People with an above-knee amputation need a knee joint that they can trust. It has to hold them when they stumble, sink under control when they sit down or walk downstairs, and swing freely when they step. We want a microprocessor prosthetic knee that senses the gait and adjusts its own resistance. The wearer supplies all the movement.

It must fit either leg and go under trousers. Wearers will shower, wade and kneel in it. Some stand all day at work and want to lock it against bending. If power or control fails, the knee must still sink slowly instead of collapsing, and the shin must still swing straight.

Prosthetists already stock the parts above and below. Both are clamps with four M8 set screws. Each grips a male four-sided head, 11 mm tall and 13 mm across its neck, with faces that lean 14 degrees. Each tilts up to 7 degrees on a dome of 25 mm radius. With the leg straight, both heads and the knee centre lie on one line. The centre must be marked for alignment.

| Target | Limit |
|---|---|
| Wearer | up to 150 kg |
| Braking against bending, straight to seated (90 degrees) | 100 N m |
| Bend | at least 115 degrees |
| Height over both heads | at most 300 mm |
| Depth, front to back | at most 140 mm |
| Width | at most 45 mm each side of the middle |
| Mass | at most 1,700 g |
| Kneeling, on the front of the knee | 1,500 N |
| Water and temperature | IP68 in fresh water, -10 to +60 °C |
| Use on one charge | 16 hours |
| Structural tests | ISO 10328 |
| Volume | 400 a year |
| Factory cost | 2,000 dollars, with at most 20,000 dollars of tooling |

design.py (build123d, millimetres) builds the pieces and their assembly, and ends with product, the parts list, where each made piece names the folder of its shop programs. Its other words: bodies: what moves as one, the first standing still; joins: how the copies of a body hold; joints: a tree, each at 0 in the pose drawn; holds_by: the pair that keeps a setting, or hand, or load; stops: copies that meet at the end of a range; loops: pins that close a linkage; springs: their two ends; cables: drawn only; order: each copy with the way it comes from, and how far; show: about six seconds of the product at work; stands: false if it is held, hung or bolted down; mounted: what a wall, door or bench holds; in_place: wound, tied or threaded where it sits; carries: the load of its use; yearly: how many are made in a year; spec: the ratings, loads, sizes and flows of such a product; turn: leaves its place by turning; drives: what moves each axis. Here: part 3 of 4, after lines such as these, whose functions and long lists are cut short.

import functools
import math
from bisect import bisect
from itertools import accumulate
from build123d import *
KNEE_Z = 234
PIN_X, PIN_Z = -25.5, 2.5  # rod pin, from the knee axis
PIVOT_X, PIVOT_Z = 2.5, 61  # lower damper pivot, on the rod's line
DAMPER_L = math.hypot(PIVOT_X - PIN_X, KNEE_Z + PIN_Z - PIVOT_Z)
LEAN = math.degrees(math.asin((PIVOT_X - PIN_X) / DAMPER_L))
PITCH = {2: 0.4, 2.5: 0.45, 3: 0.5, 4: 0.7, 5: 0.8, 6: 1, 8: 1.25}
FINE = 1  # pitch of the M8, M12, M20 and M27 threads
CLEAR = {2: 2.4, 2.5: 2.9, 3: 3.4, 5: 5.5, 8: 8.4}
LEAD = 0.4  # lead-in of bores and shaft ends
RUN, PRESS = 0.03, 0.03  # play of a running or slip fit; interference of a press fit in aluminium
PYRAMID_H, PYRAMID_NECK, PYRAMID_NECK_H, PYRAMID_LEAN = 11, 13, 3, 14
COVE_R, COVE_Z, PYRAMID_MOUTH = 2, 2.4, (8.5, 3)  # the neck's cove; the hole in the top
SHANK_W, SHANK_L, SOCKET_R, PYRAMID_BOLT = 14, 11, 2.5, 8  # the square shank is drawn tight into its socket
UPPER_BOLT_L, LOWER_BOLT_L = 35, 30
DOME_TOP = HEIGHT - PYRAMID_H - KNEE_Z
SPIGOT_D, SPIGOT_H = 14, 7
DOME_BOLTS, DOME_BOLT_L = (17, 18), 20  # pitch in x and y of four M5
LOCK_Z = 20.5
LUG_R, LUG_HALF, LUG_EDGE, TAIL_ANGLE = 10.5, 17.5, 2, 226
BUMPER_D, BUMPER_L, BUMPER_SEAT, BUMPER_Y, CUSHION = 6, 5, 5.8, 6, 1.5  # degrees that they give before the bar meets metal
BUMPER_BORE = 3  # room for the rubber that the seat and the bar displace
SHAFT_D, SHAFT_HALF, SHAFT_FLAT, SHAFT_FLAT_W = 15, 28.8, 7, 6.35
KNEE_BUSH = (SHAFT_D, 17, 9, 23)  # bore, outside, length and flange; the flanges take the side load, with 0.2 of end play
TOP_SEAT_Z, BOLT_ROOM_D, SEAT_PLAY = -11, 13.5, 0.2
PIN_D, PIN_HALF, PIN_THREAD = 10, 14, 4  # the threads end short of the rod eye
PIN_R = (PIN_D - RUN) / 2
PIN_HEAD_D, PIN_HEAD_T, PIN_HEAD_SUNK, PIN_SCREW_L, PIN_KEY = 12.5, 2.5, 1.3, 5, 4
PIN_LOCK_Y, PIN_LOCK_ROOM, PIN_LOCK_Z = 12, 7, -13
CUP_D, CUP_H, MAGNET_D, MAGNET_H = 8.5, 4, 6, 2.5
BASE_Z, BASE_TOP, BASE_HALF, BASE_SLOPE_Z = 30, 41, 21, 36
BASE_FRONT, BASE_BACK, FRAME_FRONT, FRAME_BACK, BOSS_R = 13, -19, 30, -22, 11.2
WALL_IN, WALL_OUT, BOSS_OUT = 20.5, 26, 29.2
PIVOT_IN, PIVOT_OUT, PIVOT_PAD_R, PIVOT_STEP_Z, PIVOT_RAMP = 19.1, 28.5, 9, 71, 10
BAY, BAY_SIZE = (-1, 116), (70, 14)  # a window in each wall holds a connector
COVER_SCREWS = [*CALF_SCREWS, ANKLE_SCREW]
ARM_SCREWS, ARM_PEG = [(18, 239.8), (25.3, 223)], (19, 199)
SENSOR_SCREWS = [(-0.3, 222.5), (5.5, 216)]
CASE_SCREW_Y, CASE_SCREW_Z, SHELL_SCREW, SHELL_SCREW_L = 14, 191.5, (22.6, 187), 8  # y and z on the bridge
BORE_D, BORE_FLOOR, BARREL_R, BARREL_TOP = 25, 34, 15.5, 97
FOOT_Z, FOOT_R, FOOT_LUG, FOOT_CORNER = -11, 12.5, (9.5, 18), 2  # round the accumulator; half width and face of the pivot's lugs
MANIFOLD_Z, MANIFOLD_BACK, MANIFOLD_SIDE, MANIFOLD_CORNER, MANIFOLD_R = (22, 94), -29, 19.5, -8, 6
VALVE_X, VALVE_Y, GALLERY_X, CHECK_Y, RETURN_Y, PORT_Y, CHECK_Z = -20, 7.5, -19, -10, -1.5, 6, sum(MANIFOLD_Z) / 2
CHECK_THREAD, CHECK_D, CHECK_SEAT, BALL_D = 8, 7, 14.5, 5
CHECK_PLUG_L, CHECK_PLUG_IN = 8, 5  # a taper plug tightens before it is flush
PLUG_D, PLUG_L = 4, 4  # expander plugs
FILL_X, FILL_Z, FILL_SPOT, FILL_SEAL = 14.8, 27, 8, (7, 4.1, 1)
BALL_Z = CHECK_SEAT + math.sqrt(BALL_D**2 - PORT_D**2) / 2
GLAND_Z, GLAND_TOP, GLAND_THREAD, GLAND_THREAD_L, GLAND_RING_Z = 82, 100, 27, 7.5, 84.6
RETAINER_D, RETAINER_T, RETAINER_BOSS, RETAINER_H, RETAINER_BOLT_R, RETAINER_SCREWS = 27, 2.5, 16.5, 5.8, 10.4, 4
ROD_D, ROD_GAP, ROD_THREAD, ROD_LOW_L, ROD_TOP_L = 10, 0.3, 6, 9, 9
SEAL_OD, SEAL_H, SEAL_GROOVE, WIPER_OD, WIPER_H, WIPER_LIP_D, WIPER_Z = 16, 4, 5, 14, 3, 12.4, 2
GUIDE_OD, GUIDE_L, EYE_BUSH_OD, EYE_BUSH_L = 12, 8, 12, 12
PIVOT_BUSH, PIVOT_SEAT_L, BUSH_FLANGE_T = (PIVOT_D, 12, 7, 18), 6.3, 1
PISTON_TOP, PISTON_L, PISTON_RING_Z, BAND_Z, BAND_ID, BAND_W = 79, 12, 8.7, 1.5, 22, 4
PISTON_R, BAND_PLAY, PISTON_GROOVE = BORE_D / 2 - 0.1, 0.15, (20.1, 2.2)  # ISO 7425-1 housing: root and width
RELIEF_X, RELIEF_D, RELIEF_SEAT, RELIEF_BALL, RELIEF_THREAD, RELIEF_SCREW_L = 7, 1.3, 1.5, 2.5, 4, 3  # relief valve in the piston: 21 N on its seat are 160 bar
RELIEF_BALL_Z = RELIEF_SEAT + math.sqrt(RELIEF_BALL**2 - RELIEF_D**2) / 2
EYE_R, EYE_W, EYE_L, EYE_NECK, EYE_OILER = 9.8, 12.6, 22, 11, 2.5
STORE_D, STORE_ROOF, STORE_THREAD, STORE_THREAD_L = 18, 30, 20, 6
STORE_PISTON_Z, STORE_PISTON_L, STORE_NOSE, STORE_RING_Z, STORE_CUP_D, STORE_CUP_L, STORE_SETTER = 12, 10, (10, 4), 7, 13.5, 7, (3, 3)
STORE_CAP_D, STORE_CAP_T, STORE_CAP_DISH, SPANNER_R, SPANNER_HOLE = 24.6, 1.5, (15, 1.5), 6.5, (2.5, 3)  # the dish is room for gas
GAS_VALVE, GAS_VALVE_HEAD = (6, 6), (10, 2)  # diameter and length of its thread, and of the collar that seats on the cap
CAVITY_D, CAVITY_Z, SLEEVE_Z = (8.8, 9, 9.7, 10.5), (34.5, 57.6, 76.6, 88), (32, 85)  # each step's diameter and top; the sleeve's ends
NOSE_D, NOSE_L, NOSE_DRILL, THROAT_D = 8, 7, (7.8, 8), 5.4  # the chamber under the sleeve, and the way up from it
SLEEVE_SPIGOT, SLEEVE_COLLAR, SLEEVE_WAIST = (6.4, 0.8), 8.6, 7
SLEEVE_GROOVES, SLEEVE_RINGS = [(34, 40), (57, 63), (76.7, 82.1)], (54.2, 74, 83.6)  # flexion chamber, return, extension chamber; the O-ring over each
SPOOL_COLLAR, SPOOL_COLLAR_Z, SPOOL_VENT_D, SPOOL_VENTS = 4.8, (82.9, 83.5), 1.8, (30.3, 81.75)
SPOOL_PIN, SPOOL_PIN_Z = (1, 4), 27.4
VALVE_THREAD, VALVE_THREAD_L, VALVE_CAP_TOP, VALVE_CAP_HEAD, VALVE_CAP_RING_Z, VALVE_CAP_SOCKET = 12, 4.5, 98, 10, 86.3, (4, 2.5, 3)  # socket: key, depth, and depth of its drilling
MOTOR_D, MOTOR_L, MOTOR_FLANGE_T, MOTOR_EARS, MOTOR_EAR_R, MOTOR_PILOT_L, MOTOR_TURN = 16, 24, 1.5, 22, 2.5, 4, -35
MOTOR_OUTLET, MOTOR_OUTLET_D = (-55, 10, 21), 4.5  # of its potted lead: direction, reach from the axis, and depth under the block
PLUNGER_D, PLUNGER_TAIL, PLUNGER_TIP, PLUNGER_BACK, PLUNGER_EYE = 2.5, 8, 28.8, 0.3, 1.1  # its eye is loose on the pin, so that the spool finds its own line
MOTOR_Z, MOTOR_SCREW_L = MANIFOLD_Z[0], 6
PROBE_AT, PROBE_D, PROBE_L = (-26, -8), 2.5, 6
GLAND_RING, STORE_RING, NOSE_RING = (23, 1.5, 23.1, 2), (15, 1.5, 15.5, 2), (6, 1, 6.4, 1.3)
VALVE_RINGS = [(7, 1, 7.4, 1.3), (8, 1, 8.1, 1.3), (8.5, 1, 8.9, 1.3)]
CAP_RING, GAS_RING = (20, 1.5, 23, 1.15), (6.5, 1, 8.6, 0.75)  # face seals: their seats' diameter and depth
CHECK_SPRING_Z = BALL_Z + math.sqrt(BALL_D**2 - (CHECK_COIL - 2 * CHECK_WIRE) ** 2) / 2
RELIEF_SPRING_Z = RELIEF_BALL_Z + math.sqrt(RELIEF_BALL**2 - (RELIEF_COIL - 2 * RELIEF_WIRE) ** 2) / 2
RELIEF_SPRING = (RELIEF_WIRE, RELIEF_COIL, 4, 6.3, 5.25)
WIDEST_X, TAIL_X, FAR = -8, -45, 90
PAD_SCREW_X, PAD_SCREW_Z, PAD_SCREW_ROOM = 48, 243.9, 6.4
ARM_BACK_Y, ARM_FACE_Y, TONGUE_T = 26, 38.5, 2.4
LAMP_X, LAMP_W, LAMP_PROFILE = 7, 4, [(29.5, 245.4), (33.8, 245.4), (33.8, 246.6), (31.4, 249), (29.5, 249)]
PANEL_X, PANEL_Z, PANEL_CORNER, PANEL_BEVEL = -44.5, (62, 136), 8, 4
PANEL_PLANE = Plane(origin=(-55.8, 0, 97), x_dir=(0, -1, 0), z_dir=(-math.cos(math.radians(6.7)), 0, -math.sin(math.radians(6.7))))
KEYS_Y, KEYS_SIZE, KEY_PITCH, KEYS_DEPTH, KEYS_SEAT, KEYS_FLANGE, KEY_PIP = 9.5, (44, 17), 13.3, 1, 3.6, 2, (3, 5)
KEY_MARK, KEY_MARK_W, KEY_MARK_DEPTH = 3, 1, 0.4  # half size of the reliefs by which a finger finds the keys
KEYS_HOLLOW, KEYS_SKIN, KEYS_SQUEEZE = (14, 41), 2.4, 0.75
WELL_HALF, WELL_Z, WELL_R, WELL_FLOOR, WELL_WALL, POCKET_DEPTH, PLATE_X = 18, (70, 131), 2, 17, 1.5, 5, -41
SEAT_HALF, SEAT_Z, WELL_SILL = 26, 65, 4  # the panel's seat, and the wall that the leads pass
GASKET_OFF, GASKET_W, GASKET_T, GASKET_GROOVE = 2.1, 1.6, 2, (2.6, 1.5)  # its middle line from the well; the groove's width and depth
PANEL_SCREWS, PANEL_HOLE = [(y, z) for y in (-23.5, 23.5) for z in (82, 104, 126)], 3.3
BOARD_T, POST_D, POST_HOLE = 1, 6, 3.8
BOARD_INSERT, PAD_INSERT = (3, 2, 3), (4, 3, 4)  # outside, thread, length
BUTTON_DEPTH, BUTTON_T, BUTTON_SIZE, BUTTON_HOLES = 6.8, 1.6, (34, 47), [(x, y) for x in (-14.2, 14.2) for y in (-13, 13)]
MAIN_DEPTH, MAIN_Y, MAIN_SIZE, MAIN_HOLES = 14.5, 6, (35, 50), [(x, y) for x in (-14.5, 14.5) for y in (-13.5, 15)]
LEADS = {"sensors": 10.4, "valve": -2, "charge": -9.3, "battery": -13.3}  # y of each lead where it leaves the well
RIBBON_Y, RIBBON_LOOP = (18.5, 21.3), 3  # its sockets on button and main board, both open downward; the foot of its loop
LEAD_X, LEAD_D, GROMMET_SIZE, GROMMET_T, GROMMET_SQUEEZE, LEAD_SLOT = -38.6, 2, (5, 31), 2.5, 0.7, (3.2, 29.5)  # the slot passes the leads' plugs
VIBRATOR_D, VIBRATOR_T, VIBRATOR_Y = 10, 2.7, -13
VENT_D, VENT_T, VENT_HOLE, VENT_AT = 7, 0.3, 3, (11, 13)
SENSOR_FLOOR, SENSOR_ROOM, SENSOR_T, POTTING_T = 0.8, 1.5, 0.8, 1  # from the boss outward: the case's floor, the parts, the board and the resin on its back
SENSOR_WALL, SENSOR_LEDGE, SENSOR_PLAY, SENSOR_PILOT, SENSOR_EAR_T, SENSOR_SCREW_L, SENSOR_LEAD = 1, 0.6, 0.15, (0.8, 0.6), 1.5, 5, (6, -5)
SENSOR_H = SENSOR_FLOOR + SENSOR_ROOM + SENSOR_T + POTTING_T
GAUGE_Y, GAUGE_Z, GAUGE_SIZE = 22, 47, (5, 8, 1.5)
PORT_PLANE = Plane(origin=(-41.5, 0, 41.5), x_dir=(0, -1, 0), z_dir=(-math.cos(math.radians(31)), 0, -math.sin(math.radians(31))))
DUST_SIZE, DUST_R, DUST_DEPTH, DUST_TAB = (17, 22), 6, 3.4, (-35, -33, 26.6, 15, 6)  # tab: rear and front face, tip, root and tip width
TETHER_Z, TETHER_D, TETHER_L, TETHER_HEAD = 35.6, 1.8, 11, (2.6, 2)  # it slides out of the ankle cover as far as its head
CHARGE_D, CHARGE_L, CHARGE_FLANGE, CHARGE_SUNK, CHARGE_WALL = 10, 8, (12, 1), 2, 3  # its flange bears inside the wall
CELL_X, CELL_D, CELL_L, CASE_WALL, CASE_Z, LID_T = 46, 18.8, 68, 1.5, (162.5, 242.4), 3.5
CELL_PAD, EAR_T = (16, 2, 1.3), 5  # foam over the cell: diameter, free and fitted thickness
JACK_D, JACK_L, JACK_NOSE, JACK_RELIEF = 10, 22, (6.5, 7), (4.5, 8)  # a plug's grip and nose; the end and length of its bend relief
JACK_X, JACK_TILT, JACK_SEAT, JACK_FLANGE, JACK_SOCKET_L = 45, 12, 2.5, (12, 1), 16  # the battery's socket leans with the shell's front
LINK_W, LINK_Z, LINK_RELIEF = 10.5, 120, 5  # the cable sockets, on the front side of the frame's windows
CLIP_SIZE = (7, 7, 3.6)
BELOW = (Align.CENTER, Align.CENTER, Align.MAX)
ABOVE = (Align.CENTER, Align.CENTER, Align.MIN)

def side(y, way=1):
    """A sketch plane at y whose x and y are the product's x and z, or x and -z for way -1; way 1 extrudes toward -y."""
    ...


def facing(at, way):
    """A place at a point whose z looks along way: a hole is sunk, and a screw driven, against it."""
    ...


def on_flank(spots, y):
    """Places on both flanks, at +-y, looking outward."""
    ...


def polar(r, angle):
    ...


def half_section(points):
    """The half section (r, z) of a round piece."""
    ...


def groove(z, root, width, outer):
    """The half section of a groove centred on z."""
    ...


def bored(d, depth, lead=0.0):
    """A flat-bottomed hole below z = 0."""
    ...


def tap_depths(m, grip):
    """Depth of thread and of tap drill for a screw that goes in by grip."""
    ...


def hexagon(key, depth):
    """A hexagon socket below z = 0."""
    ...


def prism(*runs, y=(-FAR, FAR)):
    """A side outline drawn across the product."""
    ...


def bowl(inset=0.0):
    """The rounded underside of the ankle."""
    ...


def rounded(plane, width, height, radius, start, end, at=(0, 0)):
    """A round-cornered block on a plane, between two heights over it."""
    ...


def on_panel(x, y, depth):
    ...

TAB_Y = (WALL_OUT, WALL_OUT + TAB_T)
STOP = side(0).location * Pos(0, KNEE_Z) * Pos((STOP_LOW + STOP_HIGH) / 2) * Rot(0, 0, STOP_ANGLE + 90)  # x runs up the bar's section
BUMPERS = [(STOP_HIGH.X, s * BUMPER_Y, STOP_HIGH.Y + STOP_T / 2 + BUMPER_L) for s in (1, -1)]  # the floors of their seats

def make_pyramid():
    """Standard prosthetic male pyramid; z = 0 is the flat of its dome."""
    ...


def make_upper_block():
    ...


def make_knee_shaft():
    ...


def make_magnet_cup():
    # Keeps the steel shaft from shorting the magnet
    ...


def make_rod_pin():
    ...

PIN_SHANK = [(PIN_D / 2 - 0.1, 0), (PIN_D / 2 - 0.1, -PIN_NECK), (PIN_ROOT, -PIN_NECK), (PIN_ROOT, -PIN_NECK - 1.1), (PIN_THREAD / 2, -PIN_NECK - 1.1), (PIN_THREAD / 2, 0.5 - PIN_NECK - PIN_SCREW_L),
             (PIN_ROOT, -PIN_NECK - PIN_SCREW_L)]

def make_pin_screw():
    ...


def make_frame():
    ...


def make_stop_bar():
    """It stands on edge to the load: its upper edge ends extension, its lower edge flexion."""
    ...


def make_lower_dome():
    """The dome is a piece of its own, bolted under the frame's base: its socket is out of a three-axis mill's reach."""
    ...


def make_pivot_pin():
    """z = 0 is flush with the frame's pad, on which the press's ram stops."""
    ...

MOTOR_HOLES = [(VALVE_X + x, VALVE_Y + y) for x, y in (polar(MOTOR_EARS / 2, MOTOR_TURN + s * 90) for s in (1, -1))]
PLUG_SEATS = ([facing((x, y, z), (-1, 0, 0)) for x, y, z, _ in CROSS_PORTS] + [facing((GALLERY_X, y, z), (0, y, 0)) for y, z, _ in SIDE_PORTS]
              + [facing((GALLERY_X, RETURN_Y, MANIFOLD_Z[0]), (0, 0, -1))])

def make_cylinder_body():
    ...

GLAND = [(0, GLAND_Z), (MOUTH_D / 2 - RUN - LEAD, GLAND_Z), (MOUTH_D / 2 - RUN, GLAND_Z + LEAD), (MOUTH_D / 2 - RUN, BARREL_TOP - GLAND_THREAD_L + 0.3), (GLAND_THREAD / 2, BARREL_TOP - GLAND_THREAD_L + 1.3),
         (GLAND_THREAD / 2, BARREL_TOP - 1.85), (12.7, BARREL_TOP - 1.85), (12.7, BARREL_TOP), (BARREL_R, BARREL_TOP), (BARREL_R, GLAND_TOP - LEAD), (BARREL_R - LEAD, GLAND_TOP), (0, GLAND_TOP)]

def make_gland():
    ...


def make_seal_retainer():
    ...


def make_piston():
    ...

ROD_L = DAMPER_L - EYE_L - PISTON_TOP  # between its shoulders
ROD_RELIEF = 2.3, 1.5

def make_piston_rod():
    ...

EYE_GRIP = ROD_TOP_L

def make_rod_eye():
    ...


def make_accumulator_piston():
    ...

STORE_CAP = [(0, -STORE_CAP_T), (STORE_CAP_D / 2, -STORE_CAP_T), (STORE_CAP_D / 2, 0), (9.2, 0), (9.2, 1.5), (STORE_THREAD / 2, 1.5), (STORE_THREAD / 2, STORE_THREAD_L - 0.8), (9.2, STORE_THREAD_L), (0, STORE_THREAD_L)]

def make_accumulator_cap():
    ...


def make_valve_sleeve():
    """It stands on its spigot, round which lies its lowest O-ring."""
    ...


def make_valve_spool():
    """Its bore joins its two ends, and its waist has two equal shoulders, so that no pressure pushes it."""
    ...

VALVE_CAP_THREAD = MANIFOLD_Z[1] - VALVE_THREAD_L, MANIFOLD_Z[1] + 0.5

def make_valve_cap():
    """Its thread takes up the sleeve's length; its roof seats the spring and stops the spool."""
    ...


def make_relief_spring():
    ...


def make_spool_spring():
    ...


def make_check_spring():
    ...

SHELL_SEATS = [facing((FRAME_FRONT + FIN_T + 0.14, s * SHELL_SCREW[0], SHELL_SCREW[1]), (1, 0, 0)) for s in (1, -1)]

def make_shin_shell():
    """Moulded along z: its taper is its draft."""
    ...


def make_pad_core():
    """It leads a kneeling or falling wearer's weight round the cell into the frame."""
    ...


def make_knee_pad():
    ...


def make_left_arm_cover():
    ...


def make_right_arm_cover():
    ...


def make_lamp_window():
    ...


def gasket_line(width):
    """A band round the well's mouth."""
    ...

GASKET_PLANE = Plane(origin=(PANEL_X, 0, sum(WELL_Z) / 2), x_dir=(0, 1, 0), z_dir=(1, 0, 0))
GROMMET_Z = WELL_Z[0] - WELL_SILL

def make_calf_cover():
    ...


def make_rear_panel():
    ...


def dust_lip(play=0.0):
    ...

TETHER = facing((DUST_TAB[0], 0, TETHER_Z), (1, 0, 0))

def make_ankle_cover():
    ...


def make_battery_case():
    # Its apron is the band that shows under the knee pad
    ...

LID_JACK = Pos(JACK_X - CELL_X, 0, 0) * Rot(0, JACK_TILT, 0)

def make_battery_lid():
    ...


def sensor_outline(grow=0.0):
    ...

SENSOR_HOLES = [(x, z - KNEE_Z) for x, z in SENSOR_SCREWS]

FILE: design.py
def make_sensor_case():
    """A clear tray for the angle board, whose parts look toward the magnet."""
    (width, length), bore = SENSOR_PILOT, KNEE_BUSH[1] - 0.1
    with BuildPart() as case:
        extrude(sensor_outline(SENSOR_PLAY + SENSOR_WALL), amount=-SENSOR_H)
        with BuildSketch():  # ear
            SlotCenterPoint(sum(map(Vector, SENSOR_HOLES), Vector()) / 2, SENSOR_HOLES[0], POST_D - 1)
            Polygon(*SENSOR_HOLES, (SENSOR_HOLES[1][0] + 2.5, SENSOR_HOLES[1][1]), (SENSOR_HOLES[1][0] + 2.5, -5), (SENSOR_HOLES[0][0] - 2.5, -5), (SENSOR_HOLES[0][0] - 2.5, SENSOR_HOLES[0][1]), align=None)
            with Locations(*SENSOR_HOLES):
                Circle(CLEAR[2] / 2, mode=Mode.SUBTRACT)
        extrude(amount=-SENSOR_EAR_T)
        with BuildSketch():  # pilot in the frame's bore for the bush
            Circle(bore / 2)
            Circle(bore / 2 - width, mode=Mode.SUBTRACT)
        extrude(amount=length)
        extrude(Plane.XY.offset(-SENSOR_H) * sensor_outline(SENSOR_PLAY), amount=POTTING_T + SENSOR_T, mode=Mode.SUBTRACT)
        extrude(Plane.XY.offset(-SENSOR_H) * sensor_outline(-SENSOR_LEDGE), amount=SENSOR_H - SENSOR_FLOOR, mode=Mode.SUBTRACT)
        with Locations(facing((*SENSOR_LEAD, -SENSOR_H), (0, -1, 0))):  # notch for the lead
            Cylinder(LEAD_D / 2, 5, align=ABOVE, mode=Mode.SUBTRACT)
    return case.part


# ================================================================ rubber pieces
def make_keypad():
    """About the panel's crown, z outward. The button board squeezes its rim against the panel."""
    length, width = KEYS_SIZE
    with BuildPart() as pad:
        add(rounded(Plane.XY, width, length, width, -KEYS_SEAT, -KEYS_DEPTH))
        fillet(pad.edges().group_by(Axis.Z)[-1], 0.8)
        add(rounded(Plane.XY, width + 2 * KEYS_FLANGE, length + 2 * KEYS_FLANGE, width + 4, -BUTTON_DEPTH - KEYS_SQUEEZE, -KEYS_SEAT))
        add(rounded(Plane.XY, *KEYS_HOLLOW, width, -10, -KEYS_SKIN), mode=Mode.SUBTRACT)
        with Locations(*[(0, k * KEY_PITCH, -KEYS_SKIN) for k in (-1, 0, 1)]):
            Cylinder(KEY_PIP[0] / 2, KEY_PIP[1] - KEYS_SKIN, align=BELOW)
        with BuildSketch(Plane.XY.offset(-KEYS_DEPTH)):  # a ring on the middle key, a chevron on each of the others
            Circle(KEY_MARK)
            Circle(KEY_MARK - KEY_MARK_W, mode=Mode.SUBTRACT)
            with Locations((0, KEY_MARK - KEY_MARK_W / 2)):
                SlotOverall(KEY_MARK, KEY_MARK_W, rotation=90)
            for s in (1, -1):
                with Locations((0, s * (KEY_PITCH + KEY_MARK / 2))), Locations(*[Rot(0, 0, -s * turn) for turn in (45, 135)]):
                    SlotCenterPoint((KEY_MARK / math.sqrt(2), 0), (0, 0), KEY_MARK_W)
        extrude(amount=-KEY_MARK_DEPTH, mode=Mode.SUBTRACT)
    return pad.part


def dust_back():
    """All that lies in front of the dust cover and its tab."""
    floor = [PORT_PLANE.from_local_coords((0, y, -DUST_DEPTH)) for y in (40, 0)]
    bend = floor[1].Z + (DUST_TAB[1] - floor[1].X) * (floor[1].Z - floor[0].Z) / (floor[1].X - floor[0].X)
    return prism((floor[0].X, floor[0].Z), (DUST_TAB[1], bend), (DUST_TAB[1], 0), (FAR, 0), (FAR, floor[0].Z))


def tether():
    r, (head, length) = TETHER_D / 2, TETHER_HEAD
    return Solid.revolve(half_section([(0, 0), (r, 0), (r, TETHER_L), (head / 2, TETHER_L + 0.3), (r - 0.2, TETHER_L + length), (0, TETHER_L + length)]), 360, Axis.Z)


def make_dust_cover():
    back, front, tip, root, end = DUST_TAB
    with BuildPart() as cover:
        add(rounded(PORT_PLANE, DUST_SIZE[0] + 0.2, DUST_SIZE[1] + 0.2, DUST_R, -DUST_DEPTH, 5))  # tight in its recess
        add(dust_lip())
        add(bowl(-0.2), mode=Mode.INTERSECT)
        with BuildSketch(Plane.YZ.offset(back)) as tab:
            Polygon((-end / 2, tip), (end / 2, tip), (root / 2, tip + 6), (root / 2, tip + 8), (-root / 2, tip + 8), (-root / 2, tip + 6), align=None)
            fillet(tab.vertices().group_by(Axis.Y)[0], 2)
        extrude(amount=front - back)
        add(dust_back(), mode=Mode.SUBTRACT)
        with Locations(TETHER):
            add(tether())
    return cover.part


def make_panel_gasket():
    with BuildPart() as gasket:
        extrude(gasket_line(GASKET_W), amount=GASKET_T)
    return gasket.part


def make_lead_seal():
    """One of two halves, which are laid round the finished leads and bedded in sealant."""
    with BuildPart() as seal:
        with BuildSketch():
            RectangleRounded(GROMMET_SIZE[0] + GROMMET_SQUEEZE, GROMMET_SIZE[1] + GROMMET_SQUEEZE, 1.3)
            split(bisect_by=Plane.YZ)
            with Locations(*[(0, y) for y in LEADS.values()]):
                Circle(LEAD_D / 2 - 0.1, mode=Mode.SUBTRACT)  # tight on the leads
        extrude(amount=GROMMET_T)
    return seal.part


def make_bumper():
    with BuildPart() as bumper:
        Cylinder(BUMPER_D / 2, BUMPER_L, align=ABOVE)
        Hole(BUMPER_BORE / 2)
    return bumper.part


# ================================================================ boards
def board(size, holes, thickness):
    with BuildPart() as plate:
        with BuildSketch():
            RectangleRounded(*size, 2)
            with Locations(*holes):
                Circle(1.1, mode=Mode.SUBTRACT)
        extrude(amount=thickness)
    return plate.part


def make_main_board():
    return board(MAIN_SIZE, MAIN_HOLES, BOARD_T)


def make_button_board():
    return board(BUTTON_SIZE, BUTTON_HOLES, BUTTON_T)


def make_angle_board():
    """Seen from the magnet, the knee axis at its origin."""
    with BuildPart() as plate:
        extrude(sensor_outline(), amount=SENSOR_T)
    return plate.part


# ================================================================ bought parts
def screw(d, length, head, key, socket):
    """head: its half section from the shank outward and up."""
    tip = 0.12 * d
    with BuildPart() as part:
        revolve(half_section([(0, -length), (d / 2 - tip, -length), (d / 2, tip - length), *head, (0, head[-1][1])]), Axis.Z)
        with Locations((0, 0, head[-1][1])):
            add(hexagon(key, socket), mode=Mode.SUBTRACT)
    return part.part


def cap_screw(d, length):
    r, key = {2: (1.9, 1.5), 3: (2.75, 2.5), 5: (4.25, 4), 8: (6.5, 6)}[d]
    return screw(d, length, [(d / 2, 0), (r, 0), (r, 0.9 * d), (r - 0.08 * d, d)], key, 0.55 * d)


def button_screw(d, length):
    r, high, key = {2.5: (2.35, 1.4, 1.5), 3: (2.85, 1.65, 2), 4: (3.8, 2.2, 2.5)}[d]
    return screw(d, length, [(d / 2, 0), (r, 0), (r, 0.15 * high), (0.9 * r, 0.45 * high), (0.7 * r, 0.78 * high), (0.45 * r, high)], key, 0.6 * high)


def flat_screw(length):
    return screw(3, length, [(1.5, -1.86), (3.36, 0)], 2, 1.3)


def set_screw(d, length):
    return screw(d, length, [(d / 2, 0)], d / 2, 0.39 * length)


def pan_screw(length):
    d, r, high, point = 2, 2, 1.6, 0.24
    with BuildPart() as part:
        revolve(half_section([(0, -length), (d / 2 - point, -length), (d / 2, point - length), (d / 2, 0), (r, 0), (r, 0.55 * high), (0.65 * r, high), (0, high)]), Axis.Z)
        with Locations((0, 0, high)), PolarLocations(0, 2, angular_range=180):
            Box(d, 0.5, 1, align=BELOW, mode=Mode.SUBTRACT)
    return part.part


def tube(outer, inner, length, edge=0.0):
    with BuildPart() as part:
        Cylinder(outer / 2, length, align=ABOVE)
        if edge:
            chamfer(part.edges().filter_by(GeomType.CIRCLE), edge)
        if inner:
            Hole(inner / 2)
    return part.part


def o_ring(ring):
    with BuildPart() as part:
        Torus((ring[0] + ring[1]) / 2, ring[1] / 2)
    return part.part


def make_port_plug():
    with BuildPart() as plug:
        Cylinder(PLUG_D / 2 + 0.02, PLUG_L, align=BELOW)  # as expanded
        chamfer(plug.edges().sort_by(Axis.Z)[0], 0.2)
        Cylinder(PLUG_D / 2 - 0.5, 0.5, align=BELOW, mode=Mode.SUBTRACT)
    return plug.part


def make_check_plug():
    with BuildPart() as plug:
        Cylinder(CHECK_THREAD / 2, CHECK_PLUG_L, align=BELOW)
        chamfer(plug.edges().filter_by(GeomType.CIRCLE), 0.6 * FINE)
        add(hexagon(4, 4), mode=Mode.SUBTRACT)
    return plug.part


def ball(d):
    with BuildPart() as part:
        Sphere(d / 2)
    return part.part


def make_relief_screw():
    with BuildPart() as screw:
        Cylinder(RELIEF_THREAD / 2, RELIEF_SCREW_L, align=ABOVE)
        with Locations((0, 0, RELIEF_SCREW_L)):
            add(hexagon(2, RELIEF_SCREW_L), mode=Mode.SUBTRACT)
    return screw.part


def make_gas_valve():
    (d, length), (collar, high), (seat, depth) = GAS_VALVE, GAS_VALVE_HEAD, GAS_RING[2:]
    return screw(d, length, [(d / 2, depth), (seat / 2, depth), (seat / 2, 0), (collar / 2, 0), (collar / 2, high - LEAD), (collar / 2 - LEAD, high)], 3, 2)


def flanged_bush(bore, outer, length, flange):
    with BuildPart() as bush:
        Cylinder(outer / 2, length - BUSH_FLANGE_T, align=BELOW)
        chamfer(bush.edges().filter_by(GeomType.CIRCLE).sort_by(Axis.Z)[0], 0.3)
        Cylinder(flange / 2, BUSH_FLANGE_T, align=ABOVE)
        Hole(bore / 2)
    return bush.part


def make_piston_ring():
    """Slide ring and the O-ring under it, as sold."""
    root, half, r = PISTON_GROOVE[0] / 2, PISTON_GROOVE[1] / 2 - 0.1, BORE_D / 2 + 0.3
    with BuildPart() as seal:
        revolve(half_section([(root, -0.4), (root + 0.6, -half), (r - 0.2, -half), (r, 0.4 - half), (r, half - 0.4), (r - 0.2, half), (root + 0.6, half), (root, 0.4)]), Axis.Z)
    return seal.part


def make_guide_band():
    with BuildPart() as band:
        add(tube(BORE_D - RUN, BAND_ID, BAND_W))
        Box(BORE_D, 1, 2 * BAND_W, align=(Align.MIN, Align.CENTER, Align.CENTER), mode=Mode.SUBTRACT)
    return band.part


def insert(outer, m, length):
    with BuildPart() as part:
        Cylinder(outer / 2, length, align=BELOW)
        Hole(m / 2)
    return part.part


def make_rod_seal():
    r, w = ROD_D / 2, (SEAL_OD - ROD_D) / 2
    lips = [(0.5, 0.55), (0.3, 1), (0.05, 1), (-0.13, 0.82), (0.05, 0.4), (0.02, 0.06), (0.07, 0), (0.93, 0), (0.98, 0.06), (0.95, 0.4), (1.13, 0.82), (0.95, 1), (0.7, 1)]  # the lips as moulded
    with BuildPart() as seal:
        revolve(half_section([(r + a * w, b * SEAL_H) for a, b in lips]), Axis.Z)
    return seal.part


def make_wiper():
    r = ROD_D / 2
    with BuildPart() as wiper:
        revolve(half_section([(r + 0.4, 0), (WIPER_OD / 2, 0), (WIPER_OD / 2, WIPER_H), (r + 1, WIPER_H), (r + 0.4, WIPER_H + 1), (r - 0.05, WIPER_H + 1), (r + 0.4, WIPER_H - 1)]), Axis.Z)
    return wiper.part


def jack_hollow():
    """What a push-pull plug's keyed nose takes of its socket, below z = 0."""
    with BuildPart() as hollow:
        Cylinder(JACK_NOSE[0] / 2, JACK_NOSE[1], align=BELOW)
        with Locations((JACK_NOSE[0] / 2, 0, 0)):
            Box(1.2, 1.1, JACK_NOSE[1], align=BELOW)
    return hollow.part


def make_jack_plug():
    with BuildPart() as plug:
        Cylinder(JACK_D / 2, JACK_L, align=ABOVE)
        with Locations((0, 0, JACK_L)):
            Cone(JACK_D / 2 - 1, JACK_RELIEF[0] / 2, JACK_RELIEF[1], align=ABOVE)
        Cylinder(JACK_NOSE[0] / 2, JACK_NOSE[1], align=BELOW)
        with Locations((JACK_NOSE[0] / 2, 0, 0)):
            Box(1, 1, JACK_NOSE[1], align=BELOW)
    return plug.part


def make_cable_socket():
    with BuildPart() as socket:
        add(rounded(Plane.XY, LINK_W, LINK_W, 1.5, -JACK_L, 0))
        with Locations((0, 0, -JACK_L)):
            Cone(JACK_RELIEF[0] / 2, JACK_D / 2 - 1, LINK_RELIEF, align=BELOW)
        add(jack_hollow(), mode=Mode.SUBTRACT)
    return socket.part


def make_battery_socket():
    with BuildPart() as socket:
        Cylinder(JACK_D / 2, JACK_SOCKET_L, align=BELOW)
        with Locations((0, 0, -JACK_SOCKET_L)):
            Cylinder(JACK_FLANGE[0] / 2, JACK_FLANGE[1], align=ABOVE)
        add(jack_hollow(), mode=Mode.SUBTRACT)
    return socket.part


def make_charge_socket():
    """z = 0 is its face."""
    with BuildPart() as socket:
        Cylinder(CHARGE_D / 2, CHARGE_L, align=BELOW)
        with Locations((0, 0, -CHARGE_WALL)):
            Cylinder(CHARGE_FLANGE[0] / 2, CHARGE_FLANGE[1], align=BELOW)
        with GridLocations(4, 0, 2, 1):
            Cylinder(0.9, 0.5, align=ABOVE)
    return socket.part


MOTOR_LEAD = facing((*polar(MOTOR_OUTLET[1], MOTOR_OUTLET[0]), -MOTOR_OUTLET[2]), (*polar(1, MOTOR_OUTLET[0]), 0))


def make_valve_motor():
    """Rotor and screw run in the oil, inside a can, so that no seal drags on the plunger."""
    with BuildPart() as motor:
        with BuildSketch():
            SlotCenterToCenter(MOTOR_EARS, 2 * MOTOR_EAR_R, rotation=90)
            with GridLocations(0, MOTOR_EARS, 1, 2):
                Circle(CLEAR[2] / 2, mode=Mode.SUBTRACT)
        extrude(amount=-MOTOR_FLANGE_T)
        Cylinder(MOTOR_D / 2, MOTOR_L, align=BELOW)
        Cylinder((NOSE_D - RUN) / 2, MOTOR_PILOT_L, align=ABOVE)
        chamfer(motor.edges().sort_by(Axis.Z)[-1], LEAD)
        revolve(groove(MOTOR_PILOT_L / 2, *NOSE_RING[2:], NOSE_D), Axis.Z, mode=Mode.SUBTRACT)
        with Locations((0, 0, MOTOR_PILOT_L)):
            add(bored(PLUNGER_D + 2 * RUN, MOTOR_PILOT_L + PLUNGER_TAIL + PLUNGER_BACK), mode=Mode.SUBTRACT)
        with Locations(MOTOR_LEAD):
            Cylinder(MOTOR_OUTLET_D / 2, MOTOR_D / 4, align=BELOW)
    return motor.part


def make_valve_plunger():
    with BuildPart() as plunger:
        with Locations((0, 0, PLUNGER_TIP)):
            Cylinder(PLUNGER_D / 2, PLUNGER_TIP - MOTOR_Z + PLUNGER_TAIL, align=BELOW)
        chamfer(plunger.edges().sort_by(Axis.Z)[-1], 0.2)
        with Locations(facing((0, 0, SPOOL_PIN_Z), (0, 1, 0))):
            Cylinder(PLUNGER_EYE / 2, 2 * PLUNGER_D, mode=Mode.SUBTRACT)
    return plunger.part


def make_spool_pin():
    d, length = SPOOL_PIN
    with BuildPart() as pin:
        Cylinder((d + RUN) / 2, length)
        Hole(0.3 * d)
        Box(d, 0.1 * d, length, align=(Align.MIN, Align.CENTER, Align.CENTER), mode=Mode.SUBTRACT)
    return pin.part


def make_sensor_potting():
    with BuildPart() as resin:
        extrude(sensor_outline(SENSOR_PLAY), amount=POTTING_T)
    return resin.part


def make_strain_gauge():
    with BuildPart() as gauge:
        Box(*GAUGE_SIZE, align=ABOVE)
        fillet(gauge.edges().group_by(Axis.Z)[-1], 1)
    return gauge.part


def make_lead_clip():
    with BuildPart() as clip:
        Box(*CLIP_SIZE, align=ABOVE)
        with Locations((0, 0, CLIP_SIZE[2] / 2)):
            Cylinder(LEAD_D / 2 + 0.15, 10, rotation=(90, 0, 0), mode=Mode.SUBTRACT)
            Box(0.7 * LEAD_D, 10, 5, align=ABOVE, mode=Mode.SUBTRACT)
    return clip.part


# ================================================================ assembly
KNEE = Pos(0, 0, KNEE_Z)
DAMPER = Pos(PIVOT_X, 0, PIVOT_Z) * Rot(0, -LEAN, 0)
VALVE = DAMPER * Pos(VALVE_X, VALVE_Y, 0)
CHECKS = [DAMPER * Pos(GALLERY_X, CHECK_Y, CHECK_Z) * Rot(turn, 0, 0) for turn in (0, 180)]
ACROSS = Rot(-90, 0, 0)  # a piece's z along +y
MOTOR = VALVE * Pos(0, 0, MOTOR_Z) * Rot(0, 0, MOTOR_TURN)
RELIEF = DAMPER * Pos(RELIEF_X, 0, PISTON_TOP - PISTON_L)
SENSOR = side(BOSS_OUT).location * Pos(0, KNEE_Z)
CHARGE = PORT_PLANE.location * Pos(0, 0, -DUST_DEPTH - CHARGE_SUNK)
JACK = Pos(CELL_X, 0, CASE_Z[0]) * LID_JACK * Pos(0, 0, JACK_FLANGE[1] - JACK_SEAT - JACK_SOCKET_L) * Rot(180, 0, 0)
LINKS = [facing((BAY[0] + (BAY_SIZE[1] - LINK_W) / 2, s * WALL_OUT, LINK_Z), (0, 0, -1)) for s in (1, -1)]  # sensors, valve
GAUGES = [Plane(origin=(x, s * GAUGE_Y, GAUGE_Z), x_dir=(0, way, 0), z_dir=(way, 0, 0)).location for x, way in ((BASE_BACK, -1), (BASE_FRONT, 1)) for s in (1, -1)]
PIVOTS = [Plane(origin=(PIVOT_X, s * PIVOT_OUT, PIVOT_Z), x_dir=(1, 0, 0), z_dir=(0, s, 0)).location for s in (1, -1)]
CLIPS = [((11, WALL_OUT, 172), 1), ((11, -WALL_OUT, 112), -1)]  # place, and the way along y that it looks

if __name__ == "__main__":
    pyramid, bumper, pin_screw, pivot_pin, check_spring = make_pyramid(), make_bumper(), make_pin_screw(), make_pivot_pin(), make_check_spring()
    knee_bush, pivot_bush, check_ball, clip, gauge = flanged_bush(*KNEE_BUSH), flanged_bush(*PIVOT_BUSH), ball(BALL_D), make_lead_clip(), make_strain_gauge()
    dome_bolt, motor_screw, case_screw, small_screw = cap_screw(5, DOME_BOLT_L), cap_screw(2, MOTOR_SCREW_L), cap_screw(3, 12), button_screw(2.5, 6)
    port_plug, check_plug, pin_lock, cover_screw = make_port_plug(), make_check_plug(), set_screw(4, 10), flat_screw(6)
    sensor_screw, board_screw, panel_screw = pan_screw(SENSOR_SCREW_L), pan_screw(4), pan_screw(6)
    board_insert, shell_screw, retainer_screw = insert(*BOARD_INSERT), button_screw(3, SHELL_SCREW_L), cap_screw(2, 6)
    nose_ring, upper_ring, lead_seal, plug, cable_socket = o_ring(NOSE_RING), o_ring(VALVE_RINGS[2]), make_lead_seal(), make_jack_plug(), make_cable_socket()
    assembly = Compound(children=[
        Location() * make_frame(),  # Frame-1
        Location() * make_lower_dome(),  # Lower dome-1
        Pos(0, 0, PYRAMID_H) * Rot(180, 0, 0) * pyramid,  # Pyramid-1
        Pos(0, 0, BASE_Z + SPIGOT_H) * cap_screw(PYRAMID_BOLT, LOWER_BOLT_L),  # Lower pyramid bolt-1
        facing((-(SHANK_W + PRESS) / 2 - 12, 0, LOCK_Z), (-1, 0, 0)) * set_screw(5, 12),  # Pyramid lock screw-1
        *[Pos(0, 0, BASE_TOP) * place * dome_bolt for place in GridLocations(*DOME_BOLTS, 2, 2)],  # Dome bolt
        *[place * knee_bush for place in on_flank([(0, KNEE_Z)], -WALL_IN)],  # Knee bush
        STOP * make_stop_bar(),  # Stop bar-1
        *[place * pivot_pin for place in PIVOTS],  # Pivot pin
        KNEE * make_upper_block(),  # Upper block-1
        KNEE * Pos(0, 0, DOME_TOP) * pyramid,  # Pyramid-2
        KNEE * facing((0, 0, TOP_SEAT_Z), (0, 0, -1)) * cap_screw(PYRAMID_BOLT, UPPER_BOLT_L),  # Upper pyramid bolt-1
        KNEE * ACROSS * make_knee_shaft(),  # Knee shaft-1
        KNEE * facing((-SHAFT_FLAT - 4, 0, 0), (-1, 0, 0)) * set_screw(4, 4),  # Shaft set screw-1
        KNEE * Pos(0, SHAFT_HALF, 0) * ACROSS * make_magnet_cup(),  # Magnet cup-1
        KNEE * Pos(0, SHAFT_HALF - MAGNET_H, 0) * ACROSS * tube(MAGNET_D, 0, MAGNET_H, 0.2),  # Angle magnet-1
        *[KNEE * Pos(at) * Pos(0, 0, -BUMPER_L) * bumper for at in BUMPERS],  # Bumper
        KNEE * Pos(PIN_X, 0, PIN_Z) * ACROSS * make_rod_pin(),  # Rod pin-1
        *[KNEE * place * pin_screw for place in on_flank([(PIN_X, PIN_Z)], LUG_HALF - PIN_HEAD_SUNK)],  # Pin screw
        *[KNEE * facing((PIN_X, s * PIN_LOCK_Y, PIN_Z - PIN_R - 10), (0, 0, -1)) * pin_lock for s in (1, -1)],  # Pin lock screw
        DAMPER * make_cylinder_body(),  # Cylinder body-1
        *[DAMPER * place * pivot_bush for place in on_flank([(0, 0)], FOOT_LUG[1])],  # Pivot bush
        *[DAMPER * place * port_plug for place in PLUG_SEATS],  # Port plug
        DAMPER * facing((FILL_X, 0, FILL_Z), (1, 0, 0)) * tube(*FILL_SEAL),  # Fill seal-1
        DAMPER * facing((FILL_X + FILL_SEAL[2], 0, FILL_Z), (1, 0, 0)) * button_screw(4, 6),  # Fill plug-1
        *[place * Pos(0, 0, BALL_Z) * check_ball for place in CHECKS],  # Check ball
        *[place * Pos(0, 0, CHECK_SPRING_Z) * check_spring for place in CHECKS],  # Check spring
        *[place * Pos(0, 0, MANIFOLD_Z[1] - CHECK_Z + CHECK_PLUG_L - CHECK_PLUG_IN) * check_plug for place in CHECKS],  # Check plug
        DAMPER * Pos(0, 0, STORE_PISTON_Z) * make_accumulator_piston(),  # Accumulator piston-1
        DAMPER * Pos(0, 0, STORE_PISTON_Z + STORE_RING_Z) * o_ring(STORE_RING),  # Accumulator ring-1
        DAMPER * Pos(0, 0, FOOT_Z) * make_accumulator_cap(),  # Accumulator cap-1
        DAMPER * Pos(0, 0, FOOT_Z + CAP_RING[3] / 2) * o_ring(CAP_RING),  # Cap ring-1
        DAMPER * facing((0, 0, FOOT_Z - STORE_CAP_T), (0, 0, -1)) * make_gas_valve(),  # Gas valve-1
        DAMPER * Pos(0, 0, FOOT_Z - STORE_CAP_T - GAS_RING[3] / 2) * o_ring(GAS_RING),  # Gas valve ring-1
        VALVE * make_valve_sleeve(),  # Valve sleeve-1
        *[VALVE * Pos(0, 0, z) * nose_ring for z in (MOTOR_Z + MOTOR_PILOT_L / 2, SLEEVE_Z[0] + SLEEVE_SPIGOT[1] / 2)],  # Nose ring
        VALVE * Pos(0, 0, SLEEVE_RINGS[0]) * o_ring(VALVE_RINGS[0]),  # Lower valve ring-1
        VALVE * Pos(0, 0, SLEEVE_RINGS[1]) * o_ring(VALVE_RINGS[1]),  # Middle valve ring-1
        *[VALVE * Pos(0, 0, z) * upper_ring for z in (SLEEVE_RINGS[2], VALVE_CAP_RING_Z)],  # Upper valve ring
        VALVE * make_valve_spool(),  # Valve spool-1
        VALVE * Pos(0, 0, SPOOL_PIN_Z) * ACROSS * make_spool_pin(),  # Spool pin-1
        VALVE * Pos(0, 0, SPOOL_COLLAR_Z[1]) * make_spool_spring(),  # Spool spring-1
        VALVE * make_valve_cap(),  # Valve cap-1
        MOTOR * make_valve_motor(),  # Valve motor-1
        VALVE * make_valve_plunger(),  # Valve plunger-1
        *[DAMPER * facing((x, y, MOTOR_Z - MOTOR_FLANGE_T), (0, 0, -1)) * motor_screw for x, y in MOTOR_HOLES],  # Motor screw
        DAMPER * Pos(*PROBE_AT, MANIFOLD_Z[0] - 1) * tube(PROBE_D - 0.1, 0, PROBE_L + 1, 0.3),  # Oil thermistor-1
        DAMPER * make_gland(),  # Gland-1
        DAMPER * Pos(0, 0, GLAND_RING_Z) * o_ring(GLAND_RING),  # Gland ring-1
        DAMPER * Pos(0, 0, GLAND_Z) * tube(GUIDE_OD, ROD_D, GUIDE_L, 0.3),  # Guide bush-1
        DAMPER * Pos(0, 0, GLAND_TOP) * Rot(180, 0, 0) * make_rod_seal(),  # Rod seal-1
        DAMPER * Pos(0, 0, GLAND_TOP) * make_seal_retainer(),  # Seal retainer-1
        DAMPER * Pos(0, 0, GLAND_TOP + WIPER_Z) * make_wiper(),  # Wiper-1
        *[DAMPER * Pos(0, 0, GLAND_TOP + RETAINER_T) * place * retainer_screw for place in PolarLocations(RETAINER_BOLT_R, RETAINER_SCREWS)],  # Retainer screw
        DAMPER * Pos(0, 0, PISTON_TOP) * make_piston_rod(),  # Piston rod-1
        DAMPER * Pos(0, 0, PISTON_TOP - PISTON_L) * make_piston(),  # Piston-1
        DAMPER * Pos(0, 0, PISTON_TOP - PISTON_L + PISTON_RING_Z) * make_piston_ring(),  # Piston ring-1
        RELIEF * Pos(0, 0, RELIEF_BALL_Z) * ball(RELIEF_BALL),  # Relief ball-1
        RELIEF * Pos(0, 0, RELIEF_SPRING_Z) * make_relief_spring(),  # Relief spring-1
        RELIEF * Pos(0, 0, RELIEF_SPRING_Z + RELIEF_SPRING[4]) * make_relief_screw(),  # Relief screw-1
        DAMPER * Pos(0, 0, PISTON_TOP - PISTON_L + BAND_Z) * make_guide_band(),  # Guide band-1
        DAMPER * Pos(0, 0, DAMPER_L) * make_rod_eye(),  # Rod eye-1
        DAMPER * Pos(0, -EYE_BUSH_L / 2, DAMPER_L) * ACROSS * tube(EYE_BUSH_OD, PIN_D, EYE_BUSH_L, 0.3),  # Eye bush-1
        SENSOR * make_sensor_case(),  # Sensor case-1

        SENSOR * Pos(0, 0, POTTING_T - SENSOR_H) * make_angle_board(),  # Angle board-1
        SENSOR * Pos(0, 0, -SENSOR_H) * make_sensor_potting(),  # Sensor potting-1
        *[place * sensor_screw for place in on_flank(SENSOR_SCREWS, BOSS_OUT + SENSOR_EAR_T)[::2]],  # Sensor screw
        *[place * gauge for place in GAUGES],  # Strain gauge
        LINKS[0] * cable_socket,  # Sensor socket-1
        LINKS[0] * plug,  # Sensor plug-1
        LINKS[1] * cable_socket,  # Valve socket-1
        LINKS[1] * plug,  # Valve plug-1
        *[Plane(origin=at, x_dir=(1, 0, 0), z_dir=(0, way, 0)).location * clip for at, way in CLIPS],  # Lead clip
        Location() * make_calf_cover(),  # Calf cover-1
        GASKET_PLANE.location * make_panel_gasket(),  # Panel gasket-1
        *[Pos(LEAD_X, 0, GROMMET_Z + GROMMET_T / 2) * Rot(0, turn, 0) * Pos(0, 0, -GROMMET_T / 2) * lead_seal for turn in (0, 180)],  # Lead seal
        on_panel(*VENT_AT, WELL_FLOOR) * tube(VENT_D, 0, VENT_T),  # Sound vent-1
        on_panel(0, MAIN_Y, MAIN_DEPTH + BOARD_T) * make_main_board(),  # Main board-1
        *[on_panel(x, MAIN_Y + y, MAIN_DEPTH) * board_screw for x, y in MAIN_HOLES],  # Board screw
        *[on_panel(x, MAIN_Y + y, MAIN_DEPTH + BOARD_T) * board_insert for x, y in MAIN_HOLES],  # Board insert
        Location() * make_rear_panel(),  # Rear panel-1
        on_panel(0, KEYS_Y, 0) * make_keypad(),  # Keypad-1
        on_panel(0, KEYS_Y, BUTTON_DEPTH + BUTTON_T) * make_button_board(),  # Button board-1
        *[on_panel(x, KEYS_Y + y, BUTTON_DEPTH + BUTTON_T) * Rot(180, 0, 0) * board_screw for x, y in BUTTON_HOLES],  # Board screw
        *[on_panel(x, KEYS_Y + y, BUTTON_DEPTH) * Rot(180, 0, 0) * board_insert for x, y in BUTTON_HOLES],  # Board insert
        on_panel(0, KEYS_Y + VIBRATOR_Y, BUTTON_DEPTH + BUTTON_T + VIBRATOR_T) * tube(VIBRATOR_D, 0, VIBRATOR_T, 0.2),  # Vibration motor-1
        *[facing((PLATE_X, y, z), (1, 0, 0)) * panel_screw for y, z in PANEL_SCREWS],  # Panel screw
        *[facing((PANEL_X, y, z), (1, 0, 0)) * board_insert for y, z in PANEL_SCREWS],  # Panel insert
        Location() * make_ankle_cover(),  # Ankle cover-1
        CHARGE * make_charge_socket(),  # Charge socket-1
        Location() * make_dust_cover(),  # Dust cover-1
        Location() * make_shin_shell(),  # Shin shell-1
        *[place * shell_screw for place in SHELL_SEATS],  # Shell screw
        *[place * cover_screw for place in on_flank(COVER_SCREWS, TAB_Y[1] - 0.04)],  # Cover screw
        Location() * make_left_arm_cover(),  # Left arm cover-1
        Location() * make_right_arm_cover(),  # Right arm cover-1
        Plane(origin=(LAMP_X - LAMP_W / 2, *LAMP_PROFILE[0]), x_dir=(0, 1, 0), z_dir=(1, 0, 0)).location * make_lamp_window(),  # Lamp window-1
        *[place * small_screw for place in on_flank(ARM_SCREWS, WALL_OUT + TONGUE_T)],  # Arm screw
        Location() * make_battery_case(),  # Battery case-1
        Pos(CELL_X, 0, CASE_Z[0] + LID_T) * tube(CELL_D, 0, CELL_L, 0.5),  # Battery-1
        Pos(CELL_X, 0, CASE_Z[0] + LID_T + CELL_L) * tube(CELL_PAD[0], 0, CELL_PAD[1]),  # Cell pad-1
        Pos(CELL_X, 0, CASE_Z[0]) * make_battery_lid(),  # Battery lid-1
        JACK * make_battery_socket(),  # Battery socket-1
        JACK * plug,  # Battery plug-1
        Pos(PAD_SCREW_X, 0, CASE_Z[1]) * insert(*PAD_INSERT),  # Pad insert-1
        *[facing((FRAME_FRONT + EAR_T, s * CASE_SCREW_Y, CASE_SCREW_Z), (1, 0, 0)) * case_screw for s in (1, -1)],  # Battery screw
        Location() * make_knee_pad(),  # Knee pad-1
        Location() * make_pad_core(),  # Pad core-1
        Pos(PAD_SCREW_X, 0, PAD_SCREW_Z) * button_screw(3, 6),  # Pad screw-1
    ])


# ================================================================ product
def copies(*names):
    """Names of copies; a pair (name, n) gives n of them."""
    return [f"{name}-{k + 1}" for name, count in [n if isinstance(n, tuple) else (n, 1) for n in names] for k in range(count)]


def spot(place, x=0.0, y=0.0, z=0.0):
    return [round(v, 3) for v in (place * Pos(x, y, z)).position]


def way_of(place, x=0.0, y=0.0, z=1.0):
    return [round(v, 6) for v in (place * Pos(x, y, z)).position - place.position]


def put(names, way, travel):
    return {"put": names if isinstance(names, list) else [names], "from": list(way), "travel": travel}


def thread(male, d, pitch, start, end):
    return {"male": male, "d": d, "pitch": pitch, "from": list(start), "to": list(end)}


def made(name, material, finish, **more):
    return {name: {"folder": name.lower().replace(" ", "_"), "material": material, "finish": finish, **more}}


def unit(name, material, finish, grams, **more):
    return {"bought": name, "material": material, "finish": finish, "grams": grams, **more}


def standard(name, finish="stainless steel"):
    return {"bought": name, "finish": finish}


def ring(size):
    return {"bought": f"ORING {size[0]}x{size[1]}", "material": "rubber NBR", "finish": "black rubber"}


ALLOY, HARD, BLACK, COAT, BRIGHT = "aluminium 7075-T6", "stainless steel 420", "#1c1c1e anodised", "#323234 paint", "stainless steel"
UP, DOWN, FRONT, REAR, LEFT, RIGHT = (0, 0, 1), (0, 0, -1), (1, 0, 0), (-1, 0, 0), (0, 1, 0), (0, -1, 0)
ALONG, AGAINST, AHEAD = way_of(DAMPER), way_of(DAMPER, z=-1), way_of(DAMPER, 1, 0, 0)
PANEL = PANEL_PLANE.location
PANEL_OUT, PANEL_IN, PANEL_UP, PANEL_DOWN = way_of(PANEL), way_of(PANEL, z=-1), way_of(PANEL, 0, 1, 0), way_of(PANEL, 0, -1, 0)
STEPPER = ("captive linear stepper actuator 16 mm for valves, wet rotor in a 40 bar can, 6 V, two coils of 40 ohm at 0.15 A, 10 N at 40 mm/s, 4 mm stroke, 2 mm lead, runs back under 2 N, "
           "with Hall position sensor and potted lead, IP68")
CONNECTOR = "waterproof push-pull {} 10 mm, {} poles, {} A, IP68"
RIBBON = [(KEYS_Y + RIBBON_Y[0] - 3, BUTTON_DEPTH + BUTTON_T + 1, PANEL_DOWN), (RIBBON_LOOP + 1.2, BUTTON_DEPTH + BUTTON_T + 1, PANEL_DOWN), (RIBBON_LOOP, BUTTON_DEPTH + BUTTON_T + 2.2, PANEL_IN),
          (RIBBON_LOOP + 1.2, BUTTON_DEPTH + BUTTON_T + 3.4, PANEL_UP), (MAIN_Y + 10, BUTTON_DEPTH + BUTTON_T + 3.4, PANEL_UP), (MAIN_Y + RIBBON_Y[1] - 3, MAIN_DEPTH - 1, PANEL_UP)]
PORT_PLUGS, PANEL_INSERTS = copies(("Port plug", len(PLUG_SEATS))), copies(("Panel insert", len(PANEL_SCREWS)))


def flanks(name, first, travel):
    """A pair of copies, one from each side."""
    return [put(f"{name}-{first}", LEFT, travel), put(f"{name}-{first + 1}", RIGHT, travel)]


def cable(d, cores, *points):
    """Each point is a place and a direction, on the shin unless a body is named first."""
    return {"d": d, "cores": cores, "finish": "black rubber", "through": [list(p) if isinstance(p[0], str) else ["shin", *p] for p in points]}


def lead(name, cores, *points):
    """A lead from its plug on the main board down through the seal, and on."""
    y = LEADS[name]
    return cable(LEAD_D, cores, (spot(on_panel(-y, MAIN_Y - MAIN_SIZE[1] / 2 + 1, MAIN_DEPTH - 1.5)), PANEL_DOWN), ([LEAD_X, y, WELL_Z[0]], DOWN), ([LEAD_X, y, SEAT_Z], DOWN), *points)


def displaced(flexion):
    """How far the oil that the rod displaces pushes the accumulator's piston."""
    pin = Vector(PIN_X, PIN_Z).rotate(Axis.Z, flexion)
    return round((DAMPER_L - (pin - Vector(PIVOT_X, PIVOT_Z - KNEE_Z)).length) * (ROD_D / STORE_D) ** 2, 1)


def plugged(place):
    """A lead's end in the plug of a socket."""
    return spot(place, z=JACK_L + JACK_RELIEF[1]), way_of(place, z=-1)


def emptied(place):
    """A lead's end in the back of a cable socket."""
    return spot(place, z=-JACK_L - LINK_RELIEF), way_of(place)


def up_the_bay(s):
    """Up a flank and the rear side of its window, and round into the socket from above."""
    return [([-16.5, s * 30, 76.5], (0.7, s * 0.1, 0.7)), ([-7, s * 29, 89.5], (0.3, -s * 0.2, 1)), ([BAY[0] - BAY_SIZE[1] / 2 + LEAD_D, s * WALL_OUT, 105], UP),
            ([-9, s * 29.5, 125], (-0.4, s * 0.3, 0.9)), ([-16, s * 34, 145], (0.2, s * 0.1, 1)), ([-3, s * 30.5, 155], (0.7, -s * 0.6, -0.3))]


def on_gauge(k, across, along):
    """A point on a strain gauge's side, by shares of its half width and half length."""
    width, length, thickness = GAUGE_SIZE
    return spot(GAUGES[k], across * width / 2, along * length / 2, thickness / 2)


def clipped(k):
    (x, y, z), way = CLIPS[k]
    return [([x, y + way * CLIP_SIZE[2] / 2, z + s * CLIP_SIZE[1] / 2], UP) for s in (-1, 1)]


product = {
    "name": "Microprocessor-controlled hydraulic knee prosthesis",
    "yearly": 400,
    "pieces": {
        **made("Frame", ALLOY, BLACK),
        **made("Lower dome", ALLOY, BLACK),
        **made("Upper block", ALLOY, BLACK),
        **made("Pyramid", "titanium grade 5", "titanium",  # Ti-6Al-4V
               threads=[thread(False, PYRAMID_BOLT, PITCH[PYRAMID_BOLT], (0, 0, -SHANK_L), (0, 0, PYRAMID_H - PYRAMID_MOUTH[1]))]),
        **made("Knee shaft", HARD, BRIGHT),
        **made("Magnet cup", ALLOY, "aluminium"),
        **made("Bumper", "TPU", "#c8a040 plastic"),  # 90 Shore A
        **made("Rod pin", HARD, BRIGHT,
               threads=[thread(False, PIN_THREAD, PITCH[PIN_THREAD], (0, 0, s * PIN_HALF), (0, 0, s * (PIN_HALF - tap_depths(PIN_THREAD, PIN_SCREW_L)[0]))) for s in (1, -1)]),
        **made("Pin screw", "stainless steel 316", BRIGHT, threads=[thread(True, PIN_THREAD, PITCH[PIN_THREAD], (0, 0, PIN_SHANK[4][1]), (0, 0, PIN_SHANK[-1][1]))]),
        **made("Pivot pin", HARD, BRIGHT),
        **made("Cylinder body", ALLOY, BLACK, threads=[thread(False, GLAND_THREAD, FINE, (0, 0, BARREL_TOP), (0, 0, BARREL_TOP - GLAND_THREAD_L)),
                                                       thread(False, STORE_THREAD, FINE, (0, 0, FOOT_Z + CAP_RING[3]), (0, 0, FOOT_Z + STORE_THREAD_L)),
                                                       thread(False, VALVE_THREAD, FINE, (VALVE_X, VALVE_Y, MANIFOLD_Z[1]), (VALVE_X, VALVE_Y, VALVE_CAP_THREAD[0]))]),
        **made("Gland", ALLOY, BLACK, threads=[thread(True, GLAND_THREAD, FINE, (0, 0, GLAND[3][1]), (0, 0, GLAND[5][1]))]),
        **made("Seal retainer", ALLOY, BLACK),
        **made("Piston", ALLOY, "aluminium", threads=[thread(False, ROD_THREAD, PITCH[6], (0, 0, 0), (0, 0, PISTON_L))]),
        **made("Piston rod", HARD, "chrome", threads=[thread(True, ROD_THREAD, PITCH[6], (0, 0, -ROD_RELIEF[1]), (0, 0, -ROD_LOW_L)),
                                                      thread(True, ROD_THREAD, PITCH[6], (0, 0, ROD_L + ROD_RELIEF[1]), (0, 0, ROD_L + ROD_TOP_L))]),
        **made("Rod eye", ALLOY, BLACK, threads=[thread(False, ROD_THREAD, PITCH[6], (0, 0, -EYE_L), (0, 0, tap_depths(6, EYE_GRIP)[0] - EYE_L))]),
        **made("Accumulator piston", ALLOY, BLACK),
        **made("Accumulator cap", ALLOY, BLACK, threads=[thread(True, STORE_THREAD, FINE, (0, 0, STORE_CAP[5][1]), (0, 0, STORE_THREAD_L))]),
        **made("Valve sleeve", HARD, BRIGHT),
        **made("Valve spool", HARD, BRIGHT),
        **made("Valve cap", ALLOY, BLACK, threads=[thread(True, VALVE_THREAD, FINE, *[(0, 0, z) for z in VALVE_CAP_THREAD])]),
        **made("Relief spring", "stainless steel 304", BRIGHT),
        **made("Spool spring", "stainless steel 304", BRIGHT),
        **made("Check spring", "stainless steel 304", BRIGHT),
        **made("Shin shell", "PC-ABS", "#323234 plastic"),
        **made("Knee pad", "PA12", "#262628 paint"),
        **made("Left arm cover", "PA12", COAT),
        **made("Right arm cover", "PA12", COAT),
        **made("Calf cover", "PA12", COAT),
        **made("Rear panel", "PA12", COAT),
        **made("Ankle cover", "PA12", COAT),
        **made("Battery case", "PA12", COAT),
        **made("Battery lid", "PA12", COAT),
        **made("Lamp window", "acrylic", "clear"),
        **made("Sensor case", "resin", "clear"),
        **made("Keypad", "silicone", "#3c3c3e rubber"),
        **made("Dust cover", "silicone", "#262628 rubber"),
        **made("Panel gasket", "silicone", "black rubber"),  # 40 Shore A: a quarter of its thickness takes 150 N, 25 N a screw
        **made("Lead seal", "rubber EPDM", "black rubber"),
        **made("Main board", "FR4", "green plastic"),
        **made("Button board", "FR4", "green plastic"),
        **made("Angle board", "FR4", "green plastic"),
        **made("Pad core", ALLOY, BLACK),
        **made("Stop bar", HARD, BRIGHT),  # bonded with epoxy; the arm covers' tongues shut it in
        "Knee bush": unit("flanged composite bush 15 x 17 x 9, flange 23, bronze backed, for dry or wet running", "bronze and PTFE", "bronze", 5.2),
        "Pivot bush": unit("flanged composite bush 10 x 12 x 7, flange 18, bronze backed", "bronze and PTFE", "bronze", 3),
        "Guide bush": unit("wrapped composite bush 10 x 12 x 8", "steel backed bronze and PTFE", "bronze", 2.1),
        "Eye bush": unit("wrapped composite bush 10 x 12 x 12, bronze backed", "bronze and PTFE", "bronze", 3.2),
        "Piston ring": unit("double-acting piston seal 25 x 20.1 x 2.2, PTFE slide ring on an NBR O-ring, 400 bar", "rubber NBR under a PTFE ring", "#6a5030 plastic", 0.5),
        "Rod seal": unit("hydraulic rod seal 10 x 16 x 4, polyurethane u-cup, 400 bar", "polyurethane rubber", "#2050a0 rubber", 0.5),
        "Wiper": unit("rod wiper 10 x 14 x 3, NBR", "rubber NBR", "black rubber", 0.2),
        "Guide band": unit("split piston guide band 25 x 22 x 4, PTFE", "PTFE", "#6a5030 plastic", 1, flexible=True),
        "Port plug": unit("ball expander sealing plug 4 x 4, 350 bar", "stainless steel", BRIGHT, 0.35),
        "Check plug": unit("taper screw plug DIN906 M8x1, stainless, hexagon socket 4", "stainless steel", BRIGHT, 2.5,
                           threads=[{**thread(True, CHECK_THREAD, FINE, (0, 0, 0), (0, 0, -CHECK_PLUG_L)), "taper": "1:16"}]),
        "Fill seal": unit("bonded seal M4, 4.1 x 7 x 1, nitrile, 400 bar", "stainless steel with a nitrile lip", BRIGHT, 0.15),
        "Valve motor": unit(STEPPER, "stainless steel", BRIGHT, 28),
        "Valve plunger": unit(STEPPER, "stainless steel", BRIGHT, 0.5),
        "Spool pin": unit(f"slotted spring pin ISO 8752 {SPOOL_PIN[0]} x {SPOOL_PIN[1]}, stainless", "stainless spring steel", BRIGHT, 0.015),
        "Valve socket": unit(CONNECTOR.format("cable socket", 8, 1), "PA6 with plated contacts", "black plastic", 4),
